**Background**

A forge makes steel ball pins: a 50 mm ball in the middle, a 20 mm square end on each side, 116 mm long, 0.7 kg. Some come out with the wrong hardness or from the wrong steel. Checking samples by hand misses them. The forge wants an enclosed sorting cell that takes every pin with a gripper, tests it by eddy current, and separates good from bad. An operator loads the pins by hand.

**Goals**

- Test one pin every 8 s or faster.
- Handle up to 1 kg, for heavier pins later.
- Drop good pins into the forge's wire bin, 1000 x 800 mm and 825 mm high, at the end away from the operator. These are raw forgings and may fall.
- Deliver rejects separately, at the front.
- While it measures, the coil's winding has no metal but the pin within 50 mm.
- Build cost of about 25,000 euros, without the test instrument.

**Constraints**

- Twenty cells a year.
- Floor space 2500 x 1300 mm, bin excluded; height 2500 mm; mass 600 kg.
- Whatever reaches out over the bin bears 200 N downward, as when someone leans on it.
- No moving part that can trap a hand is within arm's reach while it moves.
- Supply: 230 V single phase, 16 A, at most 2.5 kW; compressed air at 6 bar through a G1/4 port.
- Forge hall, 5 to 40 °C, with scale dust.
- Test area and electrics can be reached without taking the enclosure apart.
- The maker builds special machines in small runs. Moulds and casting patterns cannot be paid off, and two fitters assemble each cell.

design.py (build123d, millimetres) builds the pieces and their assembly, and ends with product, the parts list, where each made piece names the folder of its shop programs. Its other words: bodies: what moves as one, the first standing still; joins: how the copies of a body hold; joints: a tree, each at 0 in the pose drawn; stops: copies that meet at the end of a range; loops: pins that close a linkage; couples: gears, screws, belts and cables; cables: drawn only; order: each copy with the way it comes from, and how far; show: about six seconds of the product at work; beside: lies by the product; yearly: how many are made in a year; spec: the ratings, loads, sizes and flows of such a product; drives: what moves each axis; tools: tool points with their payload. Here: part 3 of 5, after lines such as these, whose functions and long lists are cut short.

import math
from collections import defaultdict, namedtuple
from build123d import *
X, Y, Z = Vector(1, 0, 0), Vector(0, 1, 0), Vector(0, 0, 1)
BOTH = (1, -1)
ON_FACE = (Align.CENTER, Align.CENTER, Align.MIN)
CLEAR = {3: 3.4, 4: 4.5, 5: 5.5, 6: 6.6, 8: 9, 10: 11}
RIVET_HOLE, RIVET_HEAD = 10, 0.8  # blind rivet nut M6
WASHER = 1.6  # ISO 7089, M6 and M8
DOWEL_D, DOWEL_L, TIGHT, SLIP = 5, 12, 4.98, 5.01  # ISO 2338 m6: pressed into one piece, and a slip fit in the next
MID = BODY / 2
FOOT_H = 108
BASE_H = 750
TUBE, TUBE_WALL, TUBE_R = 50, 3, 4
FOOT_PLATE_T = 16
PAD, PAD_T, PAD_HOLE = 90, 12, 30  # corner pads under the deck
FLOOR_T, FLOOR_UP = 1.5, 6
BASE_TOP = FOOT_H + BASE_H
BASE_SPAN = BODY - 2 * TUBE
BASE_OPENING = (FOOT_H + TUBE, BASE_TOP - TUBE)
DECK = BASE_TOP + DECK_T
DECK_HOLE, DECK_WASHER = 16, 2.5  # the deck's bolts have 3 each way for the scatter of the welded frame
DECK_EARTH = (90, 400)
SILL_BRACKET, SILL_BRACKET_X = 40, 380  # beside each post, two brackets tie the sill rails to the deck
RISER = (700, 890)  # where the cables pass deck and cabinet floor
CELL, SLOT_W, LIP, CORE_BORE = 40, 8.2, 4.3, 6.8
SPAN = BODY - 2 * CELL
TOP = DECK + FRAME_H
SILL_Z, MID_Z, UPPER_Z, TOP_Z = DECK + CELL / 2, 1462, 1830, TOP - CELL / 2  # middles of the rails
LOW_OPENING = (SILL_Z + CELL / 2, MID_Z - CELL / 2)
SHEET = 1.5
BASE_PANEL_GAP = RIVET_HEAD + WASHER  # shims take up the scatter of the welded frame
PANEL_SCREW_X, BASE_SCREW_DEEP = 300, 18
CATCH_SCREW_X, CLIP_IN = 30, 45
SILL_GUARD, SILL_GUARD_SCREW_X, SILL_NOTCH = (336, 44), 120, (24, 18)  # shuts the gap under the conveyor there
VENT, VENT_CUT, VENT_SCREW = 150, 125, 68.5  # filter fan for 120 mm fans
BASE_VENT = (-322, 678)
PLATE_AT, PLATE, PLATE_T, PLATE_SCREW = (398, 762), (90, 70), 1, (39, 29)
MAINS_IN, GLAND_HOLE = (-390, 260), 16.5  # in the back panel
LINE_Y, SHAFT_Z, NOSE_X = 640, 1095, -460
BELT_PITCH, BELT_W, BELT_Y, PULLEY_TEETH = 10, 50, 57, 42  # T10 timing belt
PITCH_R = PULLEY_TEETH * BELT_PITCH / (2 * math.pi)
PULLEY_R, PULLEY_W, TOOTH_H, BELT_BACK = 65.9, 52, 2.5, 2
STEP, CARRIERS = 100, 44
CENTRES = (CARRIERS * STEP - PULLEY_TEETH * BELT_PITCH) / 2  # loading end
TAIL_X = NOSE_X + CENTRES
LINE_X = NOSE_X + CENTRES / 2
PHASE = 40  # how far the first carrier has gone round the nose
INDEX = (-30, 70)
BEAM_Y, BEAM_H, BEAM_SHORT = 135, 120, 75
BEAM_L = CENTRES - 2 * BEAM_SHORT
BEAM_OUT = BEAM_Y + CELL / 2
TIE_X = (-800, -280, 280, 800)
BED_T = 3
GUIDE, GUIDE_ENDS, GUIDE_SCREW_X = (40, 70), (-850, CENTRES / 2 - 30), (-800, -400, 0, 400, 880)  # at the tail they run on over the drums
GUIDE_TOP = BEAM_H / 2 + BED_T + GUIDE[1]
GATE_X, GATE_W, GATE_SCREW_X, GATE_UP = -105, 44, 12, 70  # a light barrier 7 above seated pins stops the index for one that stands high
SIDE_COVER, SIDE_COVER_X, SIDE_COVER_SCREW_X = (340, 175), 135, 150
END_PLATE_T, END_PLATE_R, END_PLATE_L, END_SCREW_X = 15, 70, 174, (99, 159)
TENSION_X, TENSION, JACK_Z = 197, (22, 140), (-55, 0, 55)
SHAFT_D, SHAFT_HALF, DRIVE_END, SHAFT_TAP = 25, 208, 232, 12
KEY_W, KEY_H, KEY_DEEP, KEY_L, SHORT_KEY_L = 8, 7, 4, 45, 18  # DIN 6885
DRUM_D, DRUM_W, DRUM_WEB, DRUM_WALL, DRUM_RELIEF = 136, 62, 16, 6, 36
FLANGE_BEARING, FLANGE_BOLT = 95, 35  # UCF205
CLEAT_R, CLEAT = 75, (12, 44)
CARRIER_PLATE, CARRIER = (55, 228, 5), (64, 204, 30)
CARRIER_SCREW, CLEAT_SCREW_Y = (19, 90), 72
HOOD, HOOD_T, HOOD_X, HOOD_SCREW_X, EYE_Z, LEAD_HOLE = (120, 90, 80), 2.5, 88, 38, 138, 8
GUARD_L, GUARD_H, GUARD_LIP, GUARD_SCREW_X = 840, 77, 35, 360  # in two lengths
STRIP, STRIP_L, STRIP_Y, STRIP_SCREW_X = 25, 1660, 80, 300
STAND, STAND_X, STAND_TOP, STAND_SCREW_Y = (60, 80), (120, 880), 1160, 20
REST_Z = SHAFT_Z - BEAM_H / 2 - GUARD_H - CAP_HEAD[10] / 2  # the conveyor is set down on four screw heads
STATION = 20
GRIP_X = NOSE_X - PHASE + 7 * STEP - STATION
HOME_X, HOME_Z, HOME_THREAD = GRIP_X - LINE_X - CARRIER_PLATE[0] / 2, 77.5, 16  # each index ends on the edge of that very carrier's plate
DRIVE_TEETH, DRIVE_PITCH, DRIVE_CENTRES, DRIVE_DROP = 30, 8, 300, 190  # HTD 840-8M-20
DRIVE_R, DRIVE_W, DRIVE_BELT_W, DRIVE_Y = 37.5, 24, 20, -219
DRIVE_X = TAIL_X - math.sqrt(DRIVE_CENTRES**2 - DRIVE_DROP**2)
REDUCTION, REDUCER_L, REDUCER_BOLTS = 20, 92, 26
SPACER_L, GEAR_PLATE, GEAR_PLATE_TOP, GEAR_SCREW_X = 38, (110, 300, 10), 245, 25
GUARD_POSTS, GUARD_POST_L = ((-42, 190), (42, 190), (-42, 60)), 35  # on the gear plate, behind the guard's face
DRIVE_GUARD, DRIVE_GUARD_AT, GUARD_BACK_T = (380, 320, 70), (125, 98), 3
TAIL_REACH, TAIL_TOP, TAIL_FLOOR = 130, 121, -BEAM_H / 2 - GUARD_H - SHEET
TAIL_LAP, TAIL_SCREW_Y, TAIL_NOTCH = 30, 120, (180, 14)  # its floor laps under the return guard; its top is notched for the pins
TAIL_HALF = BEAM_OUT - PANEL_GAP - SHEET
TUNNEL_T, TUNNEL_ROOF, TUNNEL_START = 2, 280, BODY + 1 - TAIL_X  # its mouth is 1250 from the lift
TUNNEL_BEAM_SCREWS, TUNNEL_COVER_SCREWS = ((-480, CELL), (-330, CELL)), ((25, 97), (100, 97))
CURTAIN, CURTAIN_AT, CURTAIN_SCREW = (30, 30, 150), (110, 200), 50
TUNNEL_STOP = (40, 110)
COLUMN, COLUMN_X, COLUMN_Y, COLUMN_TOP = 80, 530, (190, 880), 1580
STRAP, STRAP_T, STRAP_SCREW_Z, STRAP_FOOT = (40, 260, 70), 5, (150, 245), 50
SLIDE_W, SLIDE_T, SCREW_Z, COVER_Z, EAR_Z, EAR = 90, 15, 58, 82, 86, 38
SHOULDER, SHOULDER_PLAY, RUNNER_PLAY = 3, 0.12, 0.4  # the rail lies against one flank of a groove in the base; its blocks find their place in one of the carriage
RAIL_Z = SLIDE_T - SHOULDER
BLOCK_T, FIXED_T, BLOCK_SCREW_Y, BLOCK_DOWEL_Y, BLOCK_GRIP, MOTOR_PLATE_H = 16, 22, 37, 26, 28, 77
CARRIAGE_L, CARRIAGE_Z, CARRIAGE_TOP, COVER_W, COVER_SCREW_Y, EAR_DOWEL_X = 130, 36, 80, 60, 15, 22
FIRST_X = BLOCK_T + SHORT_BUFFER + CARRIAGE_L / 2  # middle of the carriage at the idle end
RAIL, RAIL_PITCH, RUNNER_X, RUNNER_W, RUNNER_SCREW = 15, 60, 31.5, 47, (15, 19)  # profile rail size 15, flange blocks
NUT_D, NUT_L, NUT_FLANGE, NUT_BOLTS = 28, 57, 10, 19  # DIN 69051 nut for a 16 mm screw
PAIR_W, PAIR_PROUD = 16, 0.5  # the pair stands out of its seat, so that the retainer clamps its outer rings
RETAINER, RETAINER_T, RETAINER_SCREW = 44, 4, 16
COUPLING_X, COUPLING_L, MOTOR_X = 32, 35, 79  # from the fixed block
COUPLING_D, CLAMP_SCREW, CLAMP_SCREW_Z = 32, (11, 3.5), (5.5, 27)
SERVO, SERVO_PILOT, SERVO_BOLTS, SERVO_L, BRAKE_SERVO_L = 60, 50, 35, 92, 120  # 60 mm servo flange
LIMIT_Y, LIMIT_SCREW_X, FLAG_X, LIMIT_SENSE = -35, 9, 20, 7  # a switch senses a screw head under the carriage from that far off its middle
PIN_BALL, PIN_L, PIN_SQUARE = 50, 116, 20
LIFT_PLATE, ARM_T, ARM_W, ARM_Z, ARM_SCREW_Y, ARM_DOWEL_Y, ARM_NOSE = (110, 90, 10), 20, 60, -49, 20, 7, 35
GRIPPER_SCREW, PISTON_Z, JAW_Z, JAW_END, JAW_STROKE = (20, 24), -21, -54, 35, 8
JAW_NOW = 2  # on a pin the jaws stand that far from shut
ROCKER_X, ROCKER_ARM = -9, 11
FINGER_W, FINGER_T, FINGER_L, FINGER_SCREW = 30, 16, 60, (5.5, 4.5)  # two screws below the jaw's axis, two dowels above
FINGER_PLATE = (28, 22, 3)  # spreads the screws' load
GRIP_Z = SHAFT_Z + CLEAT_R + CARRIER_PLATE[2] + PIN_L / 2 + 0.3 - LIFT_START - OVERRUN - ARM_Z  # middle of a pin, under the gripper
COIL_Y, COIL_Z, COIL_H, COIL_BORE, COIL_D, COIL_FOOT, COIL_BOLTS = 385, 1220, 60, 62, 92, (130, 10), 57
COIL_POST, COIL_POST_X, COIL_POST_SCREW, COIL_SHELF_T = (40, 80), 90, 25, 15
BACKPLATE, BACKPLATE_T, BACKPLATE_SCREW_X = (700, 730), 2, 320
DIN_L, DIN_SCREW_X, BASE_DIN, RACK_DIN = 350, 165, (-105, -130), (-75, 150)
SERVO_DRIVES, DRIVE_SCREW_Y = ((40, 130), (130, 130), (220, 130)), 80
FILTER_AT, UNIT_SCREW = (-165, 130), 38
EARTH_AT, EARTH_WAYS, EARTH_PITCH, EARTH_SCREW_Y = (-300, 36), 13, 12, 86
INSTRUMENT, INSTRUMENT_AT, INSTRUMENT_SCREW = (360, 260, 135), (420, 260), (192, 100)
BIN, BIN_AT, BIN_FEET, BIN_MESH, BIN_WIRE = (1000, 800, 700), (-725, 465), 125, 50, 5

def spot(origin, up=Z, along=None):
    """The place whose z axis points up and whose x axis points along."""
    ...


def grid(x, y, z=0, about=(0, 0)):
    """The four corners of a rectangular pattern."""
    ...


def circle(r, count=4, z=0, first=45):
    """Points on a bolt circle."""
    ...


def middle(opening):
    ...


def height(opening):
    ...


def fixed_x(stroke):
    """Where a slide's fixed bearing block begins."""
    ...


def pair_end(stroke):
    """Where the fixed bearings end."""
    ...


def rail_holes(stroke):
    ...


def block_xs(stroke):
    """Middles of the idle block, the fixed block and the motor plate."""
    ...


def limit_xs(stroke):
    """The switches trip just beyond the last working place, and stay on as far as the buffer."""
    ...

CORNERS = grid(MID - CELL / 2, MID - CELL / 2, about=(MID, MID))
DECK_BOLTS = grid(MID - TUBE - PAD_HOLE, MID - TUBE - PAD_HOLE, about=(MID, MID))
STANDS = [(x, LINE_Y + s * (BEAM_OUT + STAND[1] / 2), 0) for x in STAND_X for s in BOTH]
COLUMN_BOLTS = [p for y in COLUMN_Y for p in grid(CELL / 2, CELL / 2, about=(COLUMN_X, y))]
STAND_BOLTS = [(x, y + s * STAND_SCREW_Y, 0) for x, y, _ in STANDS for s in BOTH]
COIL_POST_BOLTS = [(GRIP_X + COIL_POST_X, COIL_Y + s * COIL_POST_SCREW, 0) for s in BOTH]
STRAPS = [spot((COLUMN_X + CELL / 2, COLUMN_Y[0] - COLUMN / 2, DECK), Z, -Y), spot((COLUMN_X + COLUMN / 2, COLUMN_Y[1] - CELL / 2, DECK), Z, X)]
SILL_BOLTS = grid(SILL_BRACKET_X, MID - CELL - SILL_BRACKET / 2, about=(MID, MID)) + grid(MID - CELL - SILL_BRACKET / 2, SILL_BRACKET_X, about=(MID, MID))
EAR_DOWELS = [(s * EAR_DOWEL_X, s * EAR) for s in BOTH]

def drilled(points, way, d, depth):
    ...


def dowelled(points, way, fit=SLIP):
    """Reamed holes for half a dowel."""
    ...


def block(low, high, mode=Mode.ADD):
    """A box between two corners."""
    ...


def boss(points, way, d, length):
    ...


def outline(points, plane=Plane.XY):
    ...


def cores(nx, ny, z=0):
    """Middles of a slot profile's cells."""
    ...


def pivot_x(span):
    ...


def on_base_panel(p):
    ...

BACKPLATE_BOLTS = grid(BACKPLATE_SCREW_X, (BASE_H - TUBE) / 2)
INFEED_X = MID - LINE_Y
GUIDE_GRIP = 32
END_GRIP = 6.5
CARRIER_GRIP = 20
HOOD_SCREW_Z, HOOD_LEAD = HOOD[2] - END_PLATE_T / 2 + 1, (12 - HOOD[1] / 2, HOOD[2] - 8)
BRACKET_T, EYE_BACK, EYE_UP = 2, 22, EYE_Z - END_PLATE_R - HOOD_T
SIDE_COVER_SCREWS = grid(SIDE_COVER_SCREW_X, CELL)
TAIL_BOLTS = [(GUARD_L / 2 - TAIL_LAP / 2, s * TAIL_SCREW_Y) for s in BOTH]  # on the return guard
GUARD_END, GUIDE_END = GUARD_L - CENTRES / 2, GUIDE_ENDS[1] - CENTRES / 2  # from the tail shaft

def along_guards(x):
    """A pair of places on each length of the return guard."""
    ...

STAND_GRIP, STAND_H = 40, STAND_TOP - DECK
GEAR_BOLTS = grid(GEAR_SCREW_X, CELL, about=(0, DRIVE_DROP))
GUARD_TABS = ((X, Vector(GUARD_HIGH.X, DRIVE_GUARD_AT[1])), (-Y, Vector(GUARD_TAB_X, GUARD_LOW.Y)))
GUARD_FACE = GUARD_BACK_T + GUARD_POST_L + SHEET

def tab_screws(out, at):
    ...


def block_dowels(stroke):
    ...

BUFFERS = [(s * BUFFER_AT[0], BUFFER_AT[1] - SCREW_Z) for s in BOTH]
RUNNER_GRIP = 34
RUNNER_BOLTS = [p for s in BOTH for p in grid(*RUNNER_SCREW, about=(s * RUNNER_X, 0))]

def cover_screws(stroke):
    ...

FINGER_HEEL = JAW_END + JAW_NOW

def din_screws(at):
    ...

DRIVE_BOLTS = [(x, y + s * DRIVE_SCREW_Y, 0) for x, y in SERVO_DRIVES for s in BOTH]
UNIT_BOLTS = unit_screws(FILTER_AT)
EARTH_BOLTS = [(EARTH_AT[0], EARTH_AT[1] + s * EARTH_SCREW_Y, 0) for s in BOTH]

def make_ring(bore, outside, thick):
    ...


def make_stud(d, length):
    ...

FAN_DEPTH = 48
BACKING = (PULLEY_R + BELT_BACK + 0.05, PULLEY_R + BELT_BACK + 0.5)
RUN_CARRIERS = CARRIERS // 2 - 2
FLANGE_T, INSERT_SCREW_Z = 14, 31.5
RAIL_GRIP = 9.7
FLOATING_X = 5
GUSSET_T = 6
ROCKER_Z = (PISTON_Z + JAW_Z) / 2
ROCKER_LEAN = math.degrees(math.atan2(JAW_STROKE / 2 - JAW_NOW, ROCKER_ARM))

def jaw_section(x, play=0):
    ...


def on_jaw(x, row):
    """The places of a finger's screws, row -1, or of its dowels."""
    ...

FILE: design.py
def make_gripper_jaw(side):
    with BuildPart() as jaw:
        extrude(jaw_section(side * 0.5), JAW_END - 0.5, dir=X * side)
        drilled(on_jaw(side * JAW_END, -1), -X * side, 5, 14)
        dowelled(on_jaw(side * JAW_END, 1), -X * side)
        if side > 0:
            boss([(-24, 0, PISTON_Z)], X, 24.9, 40)
            boss([(6, 0, PISTON_Z)], -Z, 6, PISTON_Z - JAW_Z)
            block((-22, -2.3, PISTON_Z + 1), (2, 2.3, ROCKER_Z), Mode.SUBTRACT)
        else:
            block((-20, -2.3, ROCKER_Z), (0, 2.3, JAW_Z - 2), Mode.SUBTRACT)
        boss([(ROCKER_X - side * JAW_STROKE / 2, -3, ROCKER_Z + side * ROCKER_ARM)], Y, 4, 6)
    return jaw.part


def make_gripper_rocker():
    with BuildPart() as rocker:
        with BuildSketch():
            RectangleRounded(2 * ROCKER_ARM + 6, 8, 1)
            Circle(2.04, mode=Mode.SUBTRACT)
            with Locations(*[(s * (ROCKER_ARM + 2), 0) for s in BOTH]):
                SlotCenterToCenter(5, 4.08, mode=Mode.SUBTRACT)
        extrude(amount=2, both=True)
    return rocker.part


# Controls

DIN_H = 7.5


def make_din_rail():
    half = [(13.5, 0), (13.5, DIN_H - 1), (17.5, DIN_H - 1), (17.5, DIN_H), (12.5, DIN_H), (12.5, 1)]  # IEC 60715, 35 x 7.5
    with BuildPart() as rail:
        extrude(outline(half + [(-y, z) for y, z in reversed(half)], Plane.YZ), DIN_L / 2, both=True)
        drilled(din_screws((0, 0)), Z, CLEAR[4], 1)
    return rail.part


def make_din_unit(w, h, d):
    """A module on the rail, with a row of terminals on each shoulder."""
    count = max(int(w // 12), 1)
    with BuildPart() as unit:
        block((-w / 2, -h / 2, DIN_H), (w / 2, h / 2, 0.75 * d))
        block((-w / 2, 14 - h / 2, DIN_H), (w / 2, h / 2 - 14, d))
        for s in BOTH:
            extrude(outline([(s * y, z) for y, z in ((17.6, DIN_H), (17.6, 6.4), (17.1, 6.4), (17.1, 6), (18, 3), (19, 3), (19, DIN_H))], Plane.YZ), w / 2, both=True)
            drilled([((k - (count - 1) / 2) * 12, s * (h / 2 - 7), 0.75 * d) for k in range(count)], -Z, 5, 4)
    return unit.part


SERVO_DRIVE = (45, 145, 150)


def make_servo_drive():
    w, h, d = SERVO_DRIVE
    with BuildPart() as drive:
        Box(w, 2 * DRIVE_SCREW_Y + 12, 4, align=ON_FACE)
        Box(w, h, d, align=ON_FACE)
        for k in range(3):
            block((w / 2 - 4 - 5 * k, -h / 2, 8), (w / 2 - 1.5 - 5 * k, h / 2, 70), Mode.SUBTRACT)
        for y in (-45, 0, 45):
            block((-14, y - 16, d), (14, y + 16, d + 12))
        for s in BOTH:
            block((s * 8, h / 2, d - 50), (s * 22, h / 2 + 12, d - 10))  # plugs for safe torque off, the logic's supply and the limit inputs
        drilled([(0, s * DRIVE_SCREW_Y) for s in BOTH], Z, CLEAR[4], 4)
    return drive.part


def unit_foot(h):
    Box(2 * UNIT_SCREW + 12, h, 4, align=ON_FACE)
    drilled([(s * UNIT_SCREW, 0) for s in BOTH], Z, CLEAR[4], 4)


def earth_way(k):
    return (k - (EARTH_WAYS - 1) / 2) * EARTH_PITCH


def make_earth_bar():
    with BuildPart() as bar:
        Box(12, 2 * EARTH_SCREW_Y + 12, 4, align=ON_FACE)
        Box(12, EARTH_WAYS * EARTH_PITCH, 12, align=ON_FACE)
        boss([(0, earth_way(k), 12) for k in range(EARTH_WAYS)], Z, 7, 3)
        drilled([(0, s * EARTH_SCREW_Y) for s in BOTH], Z, CLEAR[4], 4)
    return bar.part


def make_earth_stud():
    with BuildPart() as stud:
        add(make_stud(6, 12))
        boss([(0, 0)], Z, 16, 1)
    return stud.part


def make_earth_lug():
    """The lead leaves along y."""
    with BuildPart() as lug:
        add(make_ring(6.4, 12, 1))
        block((-2.5, 5, 0), (2.5, 12, 1))
        boss([(0, 10, 2.8)], Y, 5.5, 10)
    return lug.part


def make_line_filter():
    with BuildPart() as line:
        unit_foot(30)
        Box(60, 90, 45, align=ON_FACE)
    return line.part


AIR_PORT = (30, 0, 28)


def make_air_unit():
    """Filter, regulator with gauge, and dump valve."""
    with BuildPart() as unit:
        unit_foot(40)
        Box(60, 40, 50, align=ON_FACE)
        boss([(0, 20, 28)], Y, 30, 45)
        boss([(0, -20, 28)], -Y, 36, 80)
        boss([(0, 0, 50)], Z, 38, 20)
        drilled([AIR_PORT], -X, 13.157, 11)  # G1/4
    return unit.part


def make_air_valve():
    with BuildPart() as valve:
        unit_foot(30)
        Box(56, 60, 28, align=ON_FACE)
        for s in BOTH:
            block((-11, s * 30, 2), (11, s * 75, 36))  # a solenoid for each way
        boss([(s * 12, 0, 28) for s in BOTH], Z, 12, 14)
    return valve.part


def make_instrument():
    w, d, h = INSTRUMENT
    with BuildPart() as instrument:
        Box(2 * INSTRUMENT_SCREW[0] + 20, 2 * INSTRUMENT_SCREW[1] + 30, 3, align=ON_FACE)
        Box(w, d, h, align=ON_FACE)
        block((-160, -d / 2, 22), (20, 2 - d / 2, h - 18), Mode.SUBTRACT)
        boss([(x, -d / 2, z) for x in (60, 100, 140) for z in (45, 95)], -Y, 20, 10)
        drilled(grid(*INSTRUMENT_SCREW), Z, CLEAR[6], 3)
    return instrument.part


# The work

def make_ball_pin():
    half, end = PIN_SQUARE / 2, PIN_L / 2
    with BuildPart() as pin:
        Sphere(PIN_BALL / 2)
        Cylinder(half - 1, PIN_L)
        for s in BOTH:
            block((-half, -half, s * 30), (half, half, s * end))
    return pin.part


def make_bin():
    """A pallet cage of welded wire, with a label plate and two latches on its front."""
    (w, d, h), r = BIN, BIN_WIRE / 2
    top = BIN_FEET + h

    def wire(a, b, r=r):
        return Solid.make_cylinder(r, (Vector(b) - Vector(a)).length, Plane(a, z_dir=Vector(b) - Vector(a)))

    def stations(length):
        return [k * BIN_MESH - length / 2 for k in range(1, int(length // BIN_MESH))]

    wires = [wire((x, s * d / 2, BIN_FEET), (x, s * d / 2, top)) for x in stations(w) for s in BOTH]
    wires += [wire((s * w / 2, y, BIN_FEET), (s * w / 2, y, top)) for y in stations(d) for s in BOTH]
    wires += [wire((x, y, 0), (x, y, top), 2 * r) for x, y, _ in grid(w / 2, d / 2)]
    for z in range(BIN_FEET, top + 1, BIN_MESH):
        wires += [wire((-w / 2, s * (d / 2 + 1.6 * r), z), (w / 2, s * (d / 2 + 1.6 * r), z)) for s in BOTH]
        wires += [wire((s * (w / 2 + 1.6 * r), -d / 2, z), (s * (w / 2 + 1.6 * r), d / 2, z)) for s in BOTH]
    wires += [wire((x, -d / 2 - r, BIN_FEET + 1.6 * r), (x, d / 2 + r, BIN_FEET + 1.6 * r)) for x in stations(w)]
    wires += [wire((-w / 2 - r, y, BIN_FEET), (w / 2 + r, y, BIN_FEET)) for y in stations(d)]
    front = -d / 2 - 3.2 * r
    for s in BOTH:
        bolt = [(s * x, front, top - z) for x, z in ((w / 2 + 10, 20), (w / 2 - 150, 20), (w / 2 - 150, 45), (w / 2 - 40, 45), (w / 2 - 40, 95), (w / 2 - 85, 95), (w / 2 - 85, 5))]
        wires += [wire(a, b, 1.4 * r) for a, b in zip(bolt, bolt[1:])]
    return Compound([*wires, Pos(0, front + r / 2, top - 120) * Box(260, 2, 120)])

# Where everything sits, and how it goes in. Set screws, and screws in what moves or drives, go in with medium thread locker.

places, bodies = defaultdict(list), defaultdict(list, frame=[])
order, joins, joints, couples, loops, stops, drives = [], [], [], [], [], [], []
standard = {}
FAMILY = {"Cap screw": "ISO4762", "Button screw": "ISO7380", "Sunk screw": "ISO10642", "Set screw": "ISO4026", "Hex screw": "ISO4017"}


def rounded(v):
    return [round(c, 4) + 0 for c in v]


class Bench:
    """A list of assembly steps, with the frame and the body that its pieces are given in."""

    def __init__(self, steps, frame=Location(), body="frame", further=()):
        self.steps, self.frame, self.body, self.further = steps, frame, body, further

    def at(self, frame=Location(), body=None):
        return Bench(self.steps, self.frame * frame, body or self.body, self.further)

    def via(self, *moves):
        """For pieces that reach their place round corners: the further moves, from there outward."""
        return Bench(self.steps, self.frame, self.body, [self.way(v) for v in moves])

    def point(self, p):
        return (self.frame * Pos(Vector(p))).position

    def way(self, v):
        return rounded(self.point(v) - self.point((0, 0, 0)))

    def add(self, piece, *spots):
        names = []
        for where in spots or [Location()]:
            places[piece].append(self.frame * (where if isinstance(where, Location) else Pos(Vector(where))))
            names.append(f"{piece}-{len(places[piece])}")
        bodies[self.body] += names
        return names

    def step(self, names, way, travel):
        move = {"path": [self.way(way * travel), *self.further]} if self.further else {"from": self.way(way), "travel": travel}
        self.steps.append({"put": names, **move})

    def put(self, piece, *spots, way=Z, travel=50):
        names = self.add(piece, *spots)
        self.step(names, way, travel)
        return names if len(names) > 1 else names[0]

    def aside(self, name, way=Z, travel=50, path=None):
        """A group that is built on a bench of its own, and comes in at this step."""
        group = Bench([], self.frame, self.body)
        move = {"path": [self.way(v) for v in path]} if path else {"from": self.way(way), "travel": travel}
        self.steps += [{"group": name, "steps": group.steps}, {"put": ["@" + name], **move}]
        return group

    def screws(self, family, d, length, points, out=Z):
        piece = f"{family} M{d}x{length}"
        standard[piece] = {"bought": f"{FAMILY[family]} M{d}x{length}", "finish": "zinc steel"}
        return self.put(piece, *[spot(p, out) for p in points], way=out, travel=length + 5)

    def slot_screws(self, profile, family, d, length, points, out, grip):
        """Screws through grip into slot nuts, which are slid into the profile beforehand; the points lie on its face."""
        for p in points:
            profile.nuts += Bench([], body=profile.body).add(f"Slot nut M{d}", spot(self.point(p), self.way(out), profile.along))
        return self.screws(family, d, length, [Vector(p) + out * grip for p in points], out)

    def profile(self, piece, where, length):
        """A slot profile, with a step for the nuts that it will take."""
        self.name, self.nuts, self.along = self.put(piece, where), [], self.at(where).way(Z)
        self.steps.append({"put": self.nuts, "from": self.along, "travel": length + 20})
        return self

    def end_screws(self, half):
        for s in BOTH:
            self.screws("Button screw", 8, 20, [(0, 0, s * (half + LIP))], Z * s)

    def joint(self, name, kind, on, at, axis, **more):
        joints.append({"name": name, "type": kind, "on": on, "moves": name, "at": rounded(self.point(at)), "axis": self.way(axis), **more})


def join(kind, piece, others):
    joins.extend([other, piece, kind] for other in ([others] if isinstance(others, str) else others))


cell = Bench(order)
WALLS = {name: spot(Vector(MID, MID) - inward * MID, inward, Z.cross(inward)) for name, inward in (("front", Y), ("left", X), ("back", -Y), ("right", -X))}
rails, ends = {}, {}  # the rails by wall and height; the frames that cables end in


def fit_clip(bench, host, name):
    join("glue", host, bench.put("Cable clip", travel=20))
    ends[name] = bench


def fit_clinch_nuts(bench, host, d, points, out=Z):
    join("press", host, bench.put(f"Clinch nut M{d}", *[spot(p, out) for p in points], way=out, travel=10))  # the sheet flows into their undercut


def fit_rivet_nuts(bench, host, points, out=Z):
    join("crimp", host, bench.put("Rivet nut", *[spot(p, out) for p in points], way=out, travel=15))


def fit_washers(bench, d, points, out=Z):
    """Gives the points on top of them."""
    bench.put(f"Washer M{d}", *[spot(p, out) for p in points], way=out, travel=10)
    return [Vector(p) + out * WASHER for p in points]


def fit_dowels(bench, host, points, out=Z):
    """Half of each stands out, and places the next piece."""
    join("press", host, bench.put("Dowel", *[spot(Vector(p) - out * DOWEL_L / 2, out) for p in points], way=out, travel=DOWEL_L))


def fit_sensor(bench, piece, wall, t, name):
    """A barrel sensor between two nuts, in a wall that begins that far behind its face."""
    bench.put("Sensor nut", (0, 0, wall - 4), way=-Z)
    bench.put(piece, way=-Z)
    bench.put("Sensor nut", (0, 0, wall + t))
    ends[name] = bench


def fit_earth(bench, host, name):
    """The stud is welded on before coating, and masked."""
    join("weld", host, bench.put("Earth stud", travel=15))
    bench.put("Earth lug", (0, 0, 1), travel=15)
    bench.put("Earth nut", (0, 0, 2), travel=15)
    ends["earth", name] = bench


def weld_base():
    """MAG welds all round."""
    weldment = cell.aside("base frame")
    legs = []
    for k, (x, y, _) in enumerate(grid(MID - TUBE / 2, MID - TUBE / 2, about=(MID, MID))):
        legs.append(weldment.put("Base leg", (x, y, FOOT_H + FOOT_PLATE_T)))
        join("weld", legs[k], weldment.put("Foot plate", (x, y, FOOT_H), way=-Z))
    for (name, wall), pair in zip(WALLS.items(), ((1, 3), (2, 3), (0, 2), (0, 1))):
        for z, s in ((FOOT_H + TUBE / 2, 1), (BASE_TOP - TUBE / 2, -1)):
            rails[name, z] = weldment.at(wall).put({"front": "Base door rail", "back": "Cross rail"}.get(name, "Base rail"), spot((0, z, TUBE / 2), -X * s, Z), way=-Z, travel=TUBE + 10)
            join("weld", rails[name, z], [legs[k] for k in pair])
    for z, s in ((FOOT_H + TUBE / 2, -1), (BASE_TOP - TUBE / 2, 1)):
        rails["cross", z] = weldment.put("Cross rail", spot((MID, MID, z), X, Y), way=Z * s, travel=TUBE + 10)
        join("weld", rails["cross", z], [rails["left", z], rails["right", z]])
    for s, wall in zip(BOTH, ("back", "front")):
        floor = weldment.put("Base floor", (MID, MID + s * (BASE_SPAN + TUBE) / 4, FOOT_H + FLOOR_UP), way=-Z)
        join("weld", floor, [rails[name, FOOT_H + TUBE / 2] for name in (wall, "left", "right", "cross")])
    for wall, s, y, name in (("left", 1, 400, "frame"), ("left", 1, 120, "left hinge"), ("right", -1, 120, "right hinge")):
        fit_earth(weldment.at(spot((MID - s * BASE_SPAN / 2, y, FOOT_H + 30), X * s, Y * s)), rails[wall, FOOT_H + TUBE / 2], name)
    for k, pair in enumerate((("front", "left"), ("front", "right"), ("back", "right"), ("back", "left"))):
        pad = weldment.at(Pos(MID, MID) * Rot(0, 0, 90 * k)).put("Deck pad", (TUBE - MID, TUBE - MID, BASE_TOP - PAD_T))
        join("weld", pad, [rails[name, BASE_TOP - TUBE / 2] for name in pair])
    for x, y, _ in grid(MID - TUBE / 2, MID - TUBE / 2, about=(MID, MID)):
        weldment.put("Foot nut", (x, y, FOOT_H - 8), way=-Z)
        weldment.put("Levelling foot", (x, y, 0), way=-Z, travel=60)
    fit_clip(cell.at(Pos(MID + pivot_x(BASE_SPAN) - CLIP_IN, 220, FOOT_H + FLOOR_UP + FLOOR_T)), floor, "base clip")


def fit_fan(bench, at, name):
    bench.put("Filter fan", at, way=-Z, travel=FAN_DEPTH + 10)
    bench.screws("Button screw", 4, 8, grid(VENT_SCREW, VENT_SCREW, SHEET, at))
    ends[name] = bench.at(Pos(*at))


def fit_button(bench, piece, at, t=SHEET):
    name = bench.put(piece, at, way=-Z, travel=55)
    bench.put("Button nut", (*at, t), travel=55)
    ends[name] = bench.at(Pos(*at))


def fit_gland(bench, piece, at):
    bench.put(piece, spot(at, -Z), way=-Z)
    bench.put("Gland nut", Vector(at) + Z * SHEET)


def fit_side_panels():
    for name in ("left", "right"):
        wall = cell.at(WALLS[name] * Pos(0, middle(BASE_OPENING), 0))
        seats = {s: [Vector(k * PANEL_SCREW_X, -s * height(BASE_OPENING) / 2, BASE_SCREW_DEEP) for k in BOTH] for s in BOTH}
        for s, z in zip(BOTH, BASE_OPENING):
            fit_rivet_nuts(wall, rails[name, z - s * TUBE / 2], seats[s], Y * s)
        side = wall.aside(name + " base panel", -Z, 60)
        sheet = side.put(name.capitalize() + " side panel")
        fit_earth(side.at(spot((-100, 120, SHEET), Z, -X)), sheet, name + " panel")
        fit_fan(side, on_base_panel(BASE_VENT), name + " fan")
        if name == "left":
            fit_clinch_nuts(side, sheet, 3, grid(*PLATE_SCREW, SHEET, on_base_panel(PLATE_AT)))
            side.put("Name plate", (*on_base_panel(PLATE_AT), -PLATE_T), way=-Z)
            side.screws("Button screw", 3, 5, grid(*PLATE_SCREW, -PLATE_T, on_base_panel(PLATE_AT)), -Z)
        for s in BOTH:
            join("glue", sheet, side.put("Shim", *[spot(p + Y * s * RIVET_HEAD, Y * s) for p in seats[s]], way=-Y * s, travel=10))
            wall.via(Z * 150).screws("Button screw", 6, 16, [p + Y * s * (BASE_PANEL_GAP + SHEET) for p in seats[s]], Y * s)


def rivet_cross_rails(bench, name, out):
    for s in BOTH:
        fit_rivet_nuts(bench, rails[name, FOOT_H + (BASE_H + s * (BASE_H - TUBE)) / 2], [p for p in BACKPLATE_BOLTS if p[1] * s > 0], out)


def fit_back_panel():
    wall = cell.at(WALLS["back"] * Pos(0, middle(BASE_OPENING), 0))
    rivet_cross_rails(wall, "back", -Z)
    outside = wall.at(Pos(0, 0, -RIVET_HEAD - SHEET))
    back = outside.aside("back panel", -Z, 60)
    fit_earth(back.at(spot((-380, 120, SHEET), Z, -X)), back.put("Back panel"), "back panel")
    fit_gland(back, "Mains gland", on_base_panel(MAINS_IN))
    outside.screws("Button screw", 6, 16, fit_washers(outside, 6, BACKPLATE_BOLTS, -Z), -Z)


DIN_UNITS = {"Terminal row": (60, 56, 50), "Breaker": (36, 85, 75), "Control breaker": (18, 85, 75), "Contactor": (45, 78, 90), "Power supply": (40, 125, 115),
             "Fuse terminals": (60, 56, 60), "PLC": (130, 90, 85), "Safety relay": (45, 100, 115), "Curtain relay": (24, 100, 115)}


def fit_din_rail(plate, at, units, gap):
    rail = plate.put("DIN rail", at)
    plate.screws("Button screw", 4, 6, [(x, y, 1) for x, y, _ in din_screws(at)])
    x = at[0] - DIN_SCREW_X + 12
    for piece in units:
        w = DIN_UNITS[piece][0]
        name = plate.put(piece, (x + w / 2, at[1]))
        join("snap", rail, name)
        ends[name.removesuffix("-1")] = plate.at(Pos(x + w / 2, at[1]))
        x += w + gap


def fit_backplate():
    tubes = cell.at(spot((MID, MID - TUBE / 2, FOOT_H + BASE_H / 2), -Y, X))
    rivet_cross_rails(tubes, "cross", Z)
    upright = tubes.at(Pos(0, 0, RIVET_HEAD))
    plate = upright.aside("backplate", path=[Z * 10, Y * BASE_H])
    bolts = DRIVE_BOLTS + UNIT_BOLTS + EARTH_BOLTS
    fit_clinch_nuts(plate, plate.put("Backplate"), 4, bolts + din_screws(BASE_DIN), -Z)
    face = ends["backplate"] = plate.at(Pos(0, 0, BACKPLATE_T))
    fit_din_rail(face, BASE_DIN, ("Terminal row", "Breaker", "Control breaker", "Contactor", "Contactor", "Power supply"), 12)
    face.put("Servo drive", *SERVO_DRIVES)
    for piece, at in (("Line filter", FILTER_AT), ("Earth bar", EARTH_AT)):
        face.put(piece, at)
    face.screws("Button screw", 4, 8, [Vector(p) + Z * 4 for p in bolts])
    screwed = upright.at(Pos(0, 0, BACKPLATE_T))
    screwed.screws("Button screw", 6, 16, fit_washers(screwed, 6, BACKPLATE_BOLTS))


def fit_deck():
    """Posts, columns and stands are screwed on from below; the sill rails space the posts."""
    deck = cell.aside("deck")
    plate = deck.put("Deck", (0, 0, BASE_TOP))
    earth = deck.at(spot((*DECK_EARTH, BASE_TOP), -Z, -X))
    earth.put("Earth lug", travel=15)
    earth.screws("Button screw", 6, 12, [(0, 0, 1)])
    ends["earth", "deck"] = earth.at(Pos(0, 0, -1))
    deck.put("Post", *[(x, y, DECK) for x, y, _ in CORNERS])
    fit_rails(SILL_Z, bench=deck)
    for name, wall in WALLS.items():
        xs, side = [s * SILL_BRACKET_X for s in BOTH], deck.at(wall)
        side.put("Sill bracket", *[spot((x, DECK, CELL), Y, Z) for x in xs])
        side.slot_screws(rails[name, SILL_Z], "Button screw", 8, 16, [(x, SILL_Z, CELL) for x in xs], Z, GUSSET_T)
    deck.screws("Button screw", 8, 16, [(x, y, DECK + GUSSET_T) for x, y, _ in SILL_BOLTS])
    for x, y, _ in STANDS:
        stand = deck.at(Location((x, y, DECK), 0 if y < LINE_Y else 180)).aside(f"stand at {x}, {y:.0f}")
        stand.put("Conveyor stand")
        stand.screws("Cap screw", 10, 25, [(0, STAND[1] / 2, REST_Z - DECK)], Y)
    deck.put("Coil post", (GRIP_X + COIL_POST_X, COIL_Y, DECK))
    columns = [deck.aside(f"column {k + 1}").profile("Column", Pos(COLUMN_X, y, DECK), COLUMN_TOP - DECK) for k, y in enumerate(COLUMN_Y)]
    for length, bolts in ((25, CORNERS + COLUMN_BOLTS + STAND_BOLTS), (30, COIL_POST_BOLTS)):
        deck.screws("Cap screw", 8, length, fit_washers(deck, 8, [(x, y, BASE_TOP) for x, y, _ in bolts], -Z), -Z)
    for column, where in zip(columns, STRAPS):
        strap = deck.at(where)
        strap.put("Column strap")
        strap.slot_screws(column, "Button screw", 8, 16, [(0, 0, z) for z in STRAP_SCREW_Z], X, STRAP_T)
        strap.screws("Cap screw", 8, 16, [(STRAP_FOOT, 0, STRAP_T)])
    join("snap", plate, deck.put("Deck grommet", (*RISER, DECK)))
    cell.put("Deck washer", *[(x, y, DECK) for x, y, _ in DECK_BOLTS], travel=10)
    cell.screws("Cap screw", 10, 30, [(x, y, DECK + DECK_WASHER) for x, y, _ in DECK_BOLTS])
    sill = cell.at(WALLS["right"] * spot((INFEED_X, LOW_OPENING[0], CELL / 2), Y, -X))
    sill.put("Sill guard")
    sill.slot_screws(rails["right", SILL_Z], "Button screw", 6, 12, [(s * SILL_GUARD_SCREW_X, 0, 0) for s in BOTH], Z, SHEET)
    return columns


DOOR_RAILS = {"front": (SILL_Z, UPPER_Z, TOP_Z), "left": (MID_Z, UPPER_Z, TOP_Z), "back": (SILL_Z, UPPER_Z), "right": ()}


def fit_rails(z, walls=WALLS, bench=cell):
    """Each rail slides down the posts' slots by the heads of its end screws."""
    for name in walls:
        where = spot((0, z, CELL / 2), -X, Z)
        rail = rails[name, z] = bench.at(WALLS[name]).aside(f"{name} rail at {z:.0f}", Y, TOP - z + CELL)
        rail.profile("Door rail" if z in DOOR_RAILS[name] else "Rail", where, SPAN)
        rail.at(where).end_screws(SPAN / 2)


TURN = [round(math.degrees(s / PITCH_R), 1) for s in INDEX]
AT_STATION = round(math.degrees(STATION / PITCH_R), 1)
HALF_TURN = PULLEY_TEETH * BELT_PITCH / 2
RUNS = (("nose bend", 0, 2), ("lower run", 2, RUN_CARRIERS), ("tail bend", CARRIERS // 2, 2), ("upper run", CARRIERS // 2 + 2, RUN_CARRIERS))  # body, first carrier, count


def on_belt(k):
    """The frame of carrier k, on the line between the shafts: x the way it travels, z outward."""
    lap, s = divmod(PHASE + k * STEP, HALF_TURN + CENTRES)
    nose = Pos(-CENTRES / 2 + max(s - HALF_TURN, 0), 0, 0) * Rot(0, -math.degrees(min(s, HALF_TURN) / PITCH_R), 0) * Rot(0, 0, 180)
    return Rot(0, 180 * lap, 0) * nose


def fit_drum(line, end, body):
    """A shaft with its pulleys and drums; end is -1 at the nose."""
    drum = line.at(spot((end * CENTRES / 2, 0, 0), Y, Z), body).aside(body + " shaft", -Z, 80)
    drum.put("Drive shaft" if end > 0 else "Nose shaft")
    pulleys = []

    def cup(z, s):
        one = drum.at(spot((0, 0, z), Z * s, X))
        one.put("Drum", travel=DRIVE_END + DRUM_W)
        one.screws("Set screw", 8, 12, [(SHAFT_D / 2 + 12, 0, DRUM_WEB / 2)], X)

    cup(-DRUM_W / 2, 1)
    for s in BOTH:
        drum.put("Key", spot((SHAFT_D / 2 - KEY_DEEP, 0, s * BELT_Y), X, Z), way=X)
        pulleys.append(drum.put("Belt pulley", (0, 0, s * BELT_Y), way=Z * s, travel=DRIVE_END))
        cup(s * (BELT_Y + PULLEY_W / 2), s)
    return pulleys


def fit_flange_bearing(plate, body):
    face = plate.at(Pos(0, 0, END_PLATE_T))
    face.step(face.add("Bearing housing") + face.at(body=body).add("Bearing insert"), Z, 80)
    face.put("Washer M10", *grid(FLANGE_BOLT, FLANGE_BOLT, FLANGE_T))
    face.screws("Cap screw", 10, 30, grid(FLANGE_BOLT, FLANGE_BOLT, FLANGE_T + 2))
    face.at(body=body).screws("Set screw", 6, 5, [(-SHAFT_D / 2 - 5, 0, INSERT_SCREW_Z)], -X)


def fit_servo(bench, piece, rotor, name):
    case, shaft = bench.add(piece)[0], bench.at(body=rotor).add(piece + " rotor")[0]
    bench.step([case, shaft], -Z, 45)
    bench.screws("Cap screw", 5, 16, circle(SERVO_BOLTS, z=-8), -Z)
    ends[name] = bench
    return [case, shaft]


def fit_conveyor_drive(line, beam):
    gear = line.at(spot((DRIVE_X - LINE_X, -BEAM_OUT - SPACER_L, -DRIVE_DROP), -Y, X))
    t = GEAR_PLATE[2]
    gear.put("Spacer", *[(x, y, -SPACER_L) for x, y, _ in GEAR_BOLTS])
    unit = gear.aside("gear unit", Z, 260)
    unit.put("Gear plate")
    reducer = unit.add("Reducer housing") + unit.at(body="reducer output").add("Reducer output") + unit.at(body="conveyor rotor").add("Reducer input")
    unit.step(reducer, -Z, 50)
    unit.screws("Sunk screw", 5, 20, circle(REDUCER_BOLTS, z=t))
    servo = fit_servo(unit.at(spot((0, 0, -REDUCER_L), Z, Y)), "Brake servo", "conveyor rotor", "conveyor servo")
    unit.at(body="conveyor rotor").screws("Set screw", 5, 6, [(0, -13, 16 - REDUCER_L)], -Y)
    fit_washers(gear, 8, [(x, y, t) for x, y, _ in GEAR_BOLTS])
    gear.slot_screws(beam, "Cap screw", 8, 60, [(x, y, -SPACER_L) for x, y, _ in GEAR_BOLTS], Z, SPACER_L + t + WASHER)
    back = gear.at(Pos(0, 0, t)).aside("guard back")
    sheet = back.put("Guard back")
    for out, at in GUARD_TABS:
        fit_clinch_nuts(back, sheet, 5, [p - out * GUARD_BACK_T for p in tab_screws(out, at)], -out)
    gear.put("Guard pillar", *[(x, y, t + GUARD_BACK_T) for x, y in GUARD_POSTS])
    small = gear.at(Pos(0, 0, -DRIVE_Y - BEAM_OUT - SPACER_L), "reducer output")
    large = line.at(spot((CENTRES / 2, DRIVE_Y, 0), Y, Z), "conveyor")
    wheels = [small.put("Reducer pulley")]
    small.screws("Set screw", 6, 12, [(-7 - 12, 0, 0)], -X)
    large.put("Short key", spot((SHAFT_D / 2 - KEY_DEEP, 0, 0), X, Z), way=X)
    wheels.append(large.put("Shaft pulley", way=-Z))
    large.screws("Set screw", 6, 12, [(-SHAFT_D / 2 - 12, 0, 0)], -X)
    a, b = Vector(DRIVE_X - LINE_X, DRIVE_Y, -DRIVE_DROP), Vector(CENTRES / 2, DRIVE_Y, 0)
    belt = line.add("Drive belt", spot((a + b) / 2 - Y * DRIVE_BELT_W / 2, Y, b - a))
    line.steps.append({"put": belt, "in_place": "wound"})  # slipped on with the gear plate slid toward the tail, and tensioned by sliding it back
    gear.put("Drive guard", spot((*DRIVE_GUARD_AT, t + GUARD_FACE), -Z, -X), travel=90)
    for out, at in GUARD_TABS:
        gear.screws("Button screw", 5, 8, [p + out * SHEET + Z * t for p in tab_screws(out, at)], out)
    for name in ("reducer output", "conveyor rotor"):
        gear.joint(name, "hinge", "frame", (0, 0, 0), Z)
    couples.append({"follows": "reducer output", "drive": "conveyor", "between": wheels, "belt": belt[0]})
    couples.append({"follows": "conveyor rotor", "drive": "reducer output", "ratio": REDUCTION, "between": [reducer[2], reducer[1]], "unit": True})
    drives.append({"joint": "conveyor", "by": servo, "rated": 22, "peak": 35, "speed": round(math.degrees(200 / PITCH_R)), "brake": True})  # the drive limits the peak to what the reducer's key bears


def fit_tail_cover(line):
    """Its cheeks are tacked on before it is coated; it slides over the drum from the end."""
    cover = line.aside("tail cover", X, TAIL_REACH - GUARD_END + TAIL_LAP + 20)
    wrap = cover.put("Tail cover", spot((CENTRES / 2 + TAIL_REACH, 0, 0), -X, -Y))
    for s in BOTH:
        side = cover.at(spot((CENTRES / 2, s * (TAIL_HALF + SHEET / 2) + SHEET / 2, 0), -Y, X))
        cheek = side.put("Tail cheek", way=-Z * s)
        join("weld", wrap, cheek)
        fit_clinch_nuts(side, cheek, 6, [(x, z, SHEET * (s > 0)) for x, z in TUNNEL_COVER_SCREWS], Z * s)
    line.screws("Button screw", 6, 10, [(GUARD_L / 2 + x, y, TAIL_FLOOR) for x, y in TAIL_BOLTS], -Z)


def fit_conveyor():
    site = cell.at(Pos(LINE_X, LINE_Y, SHAFT_Z))
    line = ends["line"] = site.aside("conveyor", Z, TOP - DECK + 100)
    beams = {1: line.aside("far beam").profile("Conveyor beam", spot((0, BEAM_Y, 0), X, Y), BEAM_L)}
    for x in TIE_X:
        tie = line.aside(f"tie at {x}", X, BEAM_L / 2 - x + CELL).at(spot((x, 0, 0), Y, X))
        tie.put("Tie")
        tie.end_screws(BEAM_Y - CELL / 2)
    beams[-1] = line.aside("near beam", X, BEAM_L + CELL).profile("Conveyor beam", spot((0, -BEAM_Y, 0), X, Y), BEAM_L)
    line.put("Slider bed", (0, 0, BEAM_H / 2))
    pulleys, drums = {}, {-1: "nose drum", 1: "conveyor"}
    for s in BOTH:
        for end, body in drums.items():
            if s < 0:
                pulleys[end] = fit_drum(line, end, body)
            plate = line.at(spot((end * CENTRES / 2, s * BEAM_OUT, 0), Y * s, -X * end))
            plate.put("End plate", travel=100)
            plate.slot_screws(beams[s], "Cap screw", 8, 16, [(x, y, 0) for x in END_SCREW_X for _, y, _ in cores(1, 3)], Z, END_GRIP)
            if end < 0:
                bar = plate.at(Pos(TENSION_X, 0, 0))
                bar.put("Tension block")
                bar.slot_screws(beams[s], "Cap screw", 8, 16, [(0, k * CELL, 0) for k in BOTH], Z, END_GRIP)
                bar.screws("Hex screw", 6, 50, [(END_PLATE_L - TENSION_X + 50, y, END_PLATE_T / 2) for y in JACK_Z], X)
    for s in BOTH:
        for end, body in drums.items():
            fit_flange_bearing(line.at(spot((end * CENTRES / 2, s * BEAM_OUT, 0), Y * s, X * -s)), body)
    for s in BOTH:
        for end in drums:
            x = end * (CENTRES / 2 - HOOD_X)
            hood = line.at(spot((x, s * (BEAM_OUT + HOOD[2] + 1), END_PLATE_R + HOOD[1] / 2), -Y * s, X * s))
            sheet = hood.put("Sensor hood", way=Y)
            eye = line.at(spot((x + end * HOOD_SCREW_X, s * (BEAM_OUT + END_PLATE_T / 2), END_PLATE_R + HOOD_T), Z, Y * s))
            bracket = eye.aside(f"eye {end} {s}", -X, 60)
            bracket.put("Sensor bracket")
            fit_sensor(bracket.at(spot((EYE_BACK - 10, 0, EYE_UP), X)), "Light barrier", 10, BRACKET_T, ("eye", end, s))
            eye.via(-X * 30).screws("Button screw", 5, 12, [(0, 0, 2)])
            line.via(-Y * s * 30).screws("Button screw", 5, 12, [(x - end * HOOD_SCREW_X, s * (BEAM_OUT + END_PLATE_T / 2), END_PLATE_R + HOOD_T)])
            out = X * (-1 if s > 0 else end)  # toward the cell; the far nose hood's lead leaves away from it
            join("snap", sheet, hood.put("Lead grommet", spot(out * HOOD[0] / 2 + (0, *HOOD_LEAD), out), way=out, travel=6))
    belts, backing = line.add("Belt", *[spot((0, s * BELT_Y - BELT_W / 2, 0), Y, X) for s in BOTH]), {}
    for body, first, count in RUNS:
        backing[body] = line.at(on_belt(first), body).add("Bend cleats" if count == 2 else "Straight cleats", *[(0, s * BELT_Y, 0) for s in BOTH])
    for k, belt in enumerate(belts):
        line.steps.append({"put": [belt] + [pair[1 - k] for pair in backing.values()], "in_place": "wound"})  # threaded round the drums, and closed by its pin lock
    for body, first, count in RUNS:
        for group in [[k] for k in range(first, first + count)] if count == 2 else [range(first, first + count)]:
            row = line.at(on_belt(group[0]), body)
            xs, top = [(k - group[0]) * STEP for k in group], CLEAT_R + CARRIER_PLATE[2]
            row.put("Carrier plate", *[(x, 0, CLEAT_R) for x in xs])
            row.screws("Sunk screw", 5, 10, [(x, s * CLEAT_SCREW_Y, top) for x in xs for s in BOTH])
            row.put("Carrier", *[(x, 0, top) for x in xs])
            row.screws("Cap screw", 5, 25, [p for x in xs for p in grid(*CARRIER_SCREW, top + CARRIER_GRIP, (x, 0))])
    for s in BOTH:
        line.put("Side guide", (0, s * BEAM_Y, BEAM_H / 2 + BED_T))
        line.slot_screws(beams[s], "Cap screw", 6, 45, [(x, s * BEAM_Y, BEAM_H / 2) for x in GUIDE_SCREW_X], Z, BED_T + GUIDE_GRIP)
        gate = line.at(spot((GATE_X, s * BEAM_Y, GUIDE_TOP), Z, Y * s))
        bracket = gate.aside(f"gate {s}")
        bracket.put("Gate bracket")
        fit_sensor(bracket.at(spot((EYE_BACK - 10, 0, GATE_UP), X)), "Light barrier", 10, BRACKET_T, ("gate", s))
        gate.screws("Button screw", 5, 16, [(0, k * GATE_SCREW_X, BRACKET_T) for k in BOTH])
    home = ends["home switch"] = line.at(spot((HOME_X, BEAM_Y - CELL / 2, HOME_Z), Y))
    home.put("Home switch", travel=70)
    home.put("Sensor nut", (0, 0, GUIDE[0]))
    floor = line.at(Pos(0, 0, -BEAM_H / 2 - GUARD_H))
    guard = floor.aside("return guard", -Z, 100)
    lengths = [guard.put("Return guard", (s * GUARD_L / 2, 0, 0)) for s in BOTH]
    fit_clinch_nuts(guard, lengths[0], 6, [(GUARD_L / 2 + x, y, SHEET) for x, y in TAIL_BOLTS])
    guard.put("Wear strip", *[(0, s * STRIP_Y, SHEET) for s in BOTH], travel=GUARD_H + 10)
    guard.screws("Button screw", 6, 16, [(x, s * STRIP_Y, 0) for x in along_guards(STRIP_SCREW_X) for s in BOTH], -Z)
    for s in BOTH:
        floor.slot_screws(beams[s], "Button screw", 6, 12, [(x, s * BEAM_Y, GUARD_H) for x in along_guards(GUARD_SCREW_X)], -Z, SHEET)
    side = line.at(spot((SIDE_COVER_X, -BEAM_OUT, 0), -Y, X))
    side.put("Side cover")
    side.slot_screws(beams[-1], "Button screw", 6, 12, SIDE_COVER_SCREWS, Z, SHEET)
    fit_tail_cover(line)
    fit_conveyor_drive(line, beams[-1])
    for s in BOTH:
        site.slot_screws(beams[s], "Cap screw", 8, 50, [(x - LINE_X, s * BEAM_OUT, z) for x in STAND_X for _, z, _ in cores(1, 3)], Y * s, STAND_GRIP)
    site.joint("conveyor", "hinge", "frame", (CENTRES / 2, 0, 0), -Y, range=TURN)
    site.joint("nose drum", "hinge", "frame", (-CENTRES / 2, 0, 0), -Y)
    couples.append({"follows": "nose drum", "drive": "conveyor", "between": [pulleys[-1][1], pulleys[1][1]], "belt": belts[1]})
    for name, end in (("nose bend", -1), ("tail bend", 1)):
        site.joint(name, "hinge", "frame", (end * CENTRES / 2, BELT_Y, 0), -Y)
        couples.append({"follows": name, "drive": "conveyor", "ratio": 1, "between": [backing[name][1], pulleys[1][0]], "belt": belts[0]})
    for name, s in (("upper run", 1), ("lower run", -1)):
        site.joint(name, "slide", "frame", (0, BELT_Y, s * BACKING[0]), -X * s, range=list(INDEX))
        couples.append({"follows": name, "drive": "conveyor", "ratio": math.radians(PITCH_R), "between": [backing[name][1], pulleys[1][0]], "belt": belts[0]})
    return beams


def fit_tunnel(beams):
    tail = cell.at(Pos(TAIL_X, LINE_Y, SHAFT_Z))
    tunnel = tail.aside("tunnel", Z, TUNNEL_ROOF)
    roof = tunnel.at(spot((0, 0, TUNNEL_ROOF + TUNNEL_T), -Z, X))
    roof.put("Tunnel")
    fit_button(roof, "Stop button", (TUNNEL_STOP[0], -TUNNEL_STOP[1]), TUNNEL_T)
    for s in BOTH:
        bar = ends["curtain", s] = tunnel.at(spot((CURTAIN_AT[0], s * BEAM_OUT, CURTAIN_AT[1]), -Y * s, X * s))
        bar.put("Light curtain", travel=20)
        bar.screws("Button screw", 5, 10, [(0, k * CURTAIN_SCREW, -TUNNEL_T) for k in BOTH], -Z)
    for s in BOTH:
        tail.slot_screws(beams[s], "Button screw", 6, 12, [(x, s * BEAM_OUT, z) for x, z in TUNNEL_BEAM_SCREWS], Y * s, TUNNEL_T)
        tail.screws("Button screw", 6, 10, [(x, s * (BEAM_OUT + TUNNEL_T), z) for x, z in TUNNEL_COVER_SCREWS], Y * s)

def fit_slide(slide, base, name, stroke, lead, now, servo, rated, speed):
    """A ball-screw slide on its base, which is already there; gives the bench of its carriage."""
    title, f, pair, rotor = name.capitalize(), fixed_x(stroke), pair_end(stroke), name + " screw"
    slide.put(title + " guide rail", (0, 0, RAIL_Z))
    slide.screws("Cap screw", 4, 20, [(x, 0, RAIL_Z + RAIL_GRIP) for x in rail_holes(stroke)])
    slide.put("Limit switch", *[(x, LIMIT_Y, SLIDE_T) for x in limit_xs(stroke)])
    slide.screws("Cap screw", 3, 12, [(x + s * LIMIT_SCREW_X, LIMIT_Y, SLIDE_T + 6) for x in limit_xs(stroke) for s in BOTH])
    fit_dowels(slide, base, block_dowels(stroke))
    moving = slide.at(Pos(FIRST_X + now, 0, 0), name)
    for s in reversed(BOTH):
        moving.put("Runner block", (s * RUNNER_X, 0, RAIL_Z), way=X, travel=stroke - now + CARRIAGE_L + 40)

    # Carriage, screw and both bearing blocks are built on the bench, and set on the dowels as one
    unit, along, nut_at = slide.aside(name + " screw unit"), spot((0, 0, SCREW_Z), X, Y), FIRST_X + now + CARRIAGE_L / 2
    saddle, axis = unit.at(Pos(FIRST_X + now, 0, 0), name), unit.at(along)
    turning = axis.at(body=rotor)
    carriage = saddle.put("Carriage", (0, 0, CARRIAGE_Z))
    saddle.screws("Cap screw", 5, 8, [(FLAG_X, LIMIT_Y, CARRIAGE_Z - SHOULDER)], -Z)
    fit_dowels(saddle, carriage, [(x, y, EAR_Z) for x, y in EAR_DOWELS])
    screw, nut = turning.add(title + " ball screw")[0], axis.at(body=name).add(title + " ball nut", (0, 0, nut_at))[0]
    axis.step([screw, nut], Z, f + 10)
    axis.at(body=name).screws("Button screw", 5, 20, circle(NUT_BOLTS, z=nut_at + NUT_FLANGE))  # low heads leave the long buffers their stroke
    rings = axis.add("Floating bearing outer", (0, 0, FLOATING_X)) + turning.add("Floating bearing inner", (0, 0, FLOATING_X))
    axis.step(rings, -Z, 20)
    idle = axis.aside(name + " idle block", -Z, 40)
    idle.put("Idle block")
    short = idle.put("Short buffer", *[(*p, BLOCK_T) for p in BUFFERS], travel=15)
    fixed = axis.aside(name + " fixed block", Z, 80)
    fixed.put("Fixed block", (0, 0, f))
    long = fixed.put("Long buffer", *[spot((*p, f), -Z) for p in BUFFERS], way=-Z)
    axis.step(axis.add("Fixed bearing outer", (0, 0, pair - PAIR_W)) + turning.add("Fixed bearing inner", (0, 0, pair - PAIR_W)), Z, 60)
    axis.put("Retainer", (0, 0, pair))
    axis.screws("Button screw", 4, 10, grid(RETAINER_SCREW, RETAINER_SCREW, pair + RETAINER_T))
    turning.put("Lock nut", (0, 0, pair))

    moving.screws("Cap screw", 5, 40, [(x, y, CARRIAGE_Z + RUNNER_GRIP) for x, y, _ in RUNNER_BOLTS])
    axis = slide.at(along)
    turning = axis.at(body=rotor)
    axis.put("Motor plate", (0, 0, f + MOTOR_X - BLOCK_T), way=Y)
    slide.screws("Cap screw", 6, 40, [(x, s * BLOCK_SCREW_Y, SLIDE_T + BLOCK_GRIP) for x in block_xs(stroke) for s in BOTH])
    coupling = turning.put("Coupling", (0, 0, f + COUPLING_X))
    motor = fit_servo(axis.at(spot((0, 0, f + MOTOR_X), -Z, Y)), servo, rotor, name + " servo")
    turning.screws("Cap screw", 4, 12, [(*CLAMP_SCREW, f + COUPLING_X + z) for z in CLAMP_SCREW_Z], Y)
    slide.put(title + " cover", (0, 0, COVER_Z))
    slide.screws("Button screw", 4, 8, [(x, y, COVER_Z + SHEET) for x, y, _ in cover_screws(stroke)])
    join("press", screw, rings[1])
    joins.extend([coupling, shaft, "clamp"] for shaft in (screw, motor[1]))
    slide.joint(name, "slide", slide.body, (FIRST_X + now, 0, RAIL_Z + RAIL / 2), X, range=[-now, stroke - now], after={"conveyor": AT_STATION})
    slide.joint(rotor, "hinge", slide.body, (pair - PAIR_W / 2, 0, SCREW_Z), X)
    couples.append({"follows": rotor, "drive": name, "ratio": -360 / lead, "between": [screw, nut], "unit": True})
    stops.extend({"joint": name, "at": at, "between": [carriage, stop[0]]} for at, stop in zip((-now, stroke - now), (short, long)))
    drives.append({"joint": name, "by": motor, "rated": rated, "peak": 3 * rated, "speed": speed, "brake": name == "lift"})
    ends[name] = slide
    return moving


def fit_holder(bench, piece, name):
    bench.put(piece)
    bench.screws("Button screw", 6, 12, [(0, 0, 4)])
    ends[name] = bench


def fit_gripper(hand):
    unit = hand.add("Gripper body")
    jaws = {1: "jaw", -1: "second jaw"}
    unit += hand.at(body="jaw").add("Gripper piston jaw", X * JAW_NOW) + hand.at(body="second jaw").add("Gripper jaw", -X * JAW_NOW)
    lean = Z.rotate(Axis.Y, -ROCKER_LEAN)
    unit += hand.at(body="rocker").add("Gripper rocker", spot((ROCKER_X, 0, ROCKER_Z), Y, lean))
    hand.step(unit, -Z, 30)
    hand.screws("Cap screw", 5, 30, grid(*GRIPPER_SCREW, ARM_T))
    hand.joint("rocker", "hinge", "lift", (ROCKER_X, 0, ROCKER_Z), Y)
    for s, name in jaws.items():
        jaw = hand.at(body=name)
        finger = jaw.aside(name + " finger", X * s, 30)
        fit_dowels(finger, finger.put("Finger", spot((0, 0, JAW_Z), -Y * s, X * s)), on_jaw(s * FINGER_HEEL, 1), -X * s)
        jaw.put("Finger plate", spot((s * (FINGER_HEEL + FINGER_T), 0, JAW_Z - FINGER_SCREW[1]), X * s, Y), way=X * s, travel=10)
        jaw.screws("Cap screw", 5, 30, on_jaw(s * (FINGER_HEEL + FINGER_T + FINGER_PLATE[2]), -1), X * s)
        hand.joint(name, "slide", "lift", (s * JAW_END / 2, 0, JAW_Z), X * s, **({"range": [0, JAW_STROKE - JAW_NOW]} if s > 0 else {}))  # without a pin they shut JAW_NOW further
        loops.append({"between": ["rocker", name], "type": "slot", "at": rounded(hand.point((ROCKER_X - s * (JAW_STROKE / 2 - JAW_NOW), 0, ROCKER_Z + s * ROCKER_ARM))), "axis": hand.way(Y), "along": hand.way(lean)})
    hand.put("Ball pin", (0, 0, GRIP_Z), way=-Z, travel=30)
    drives.append({"joint": "jaw", "by": unit[:2], "rated": 240, "peak": 290, "speed": 80})  # 25 mm bore at 5 and at 6 bar, shared by the jaws
    ends["gripper"] = hand
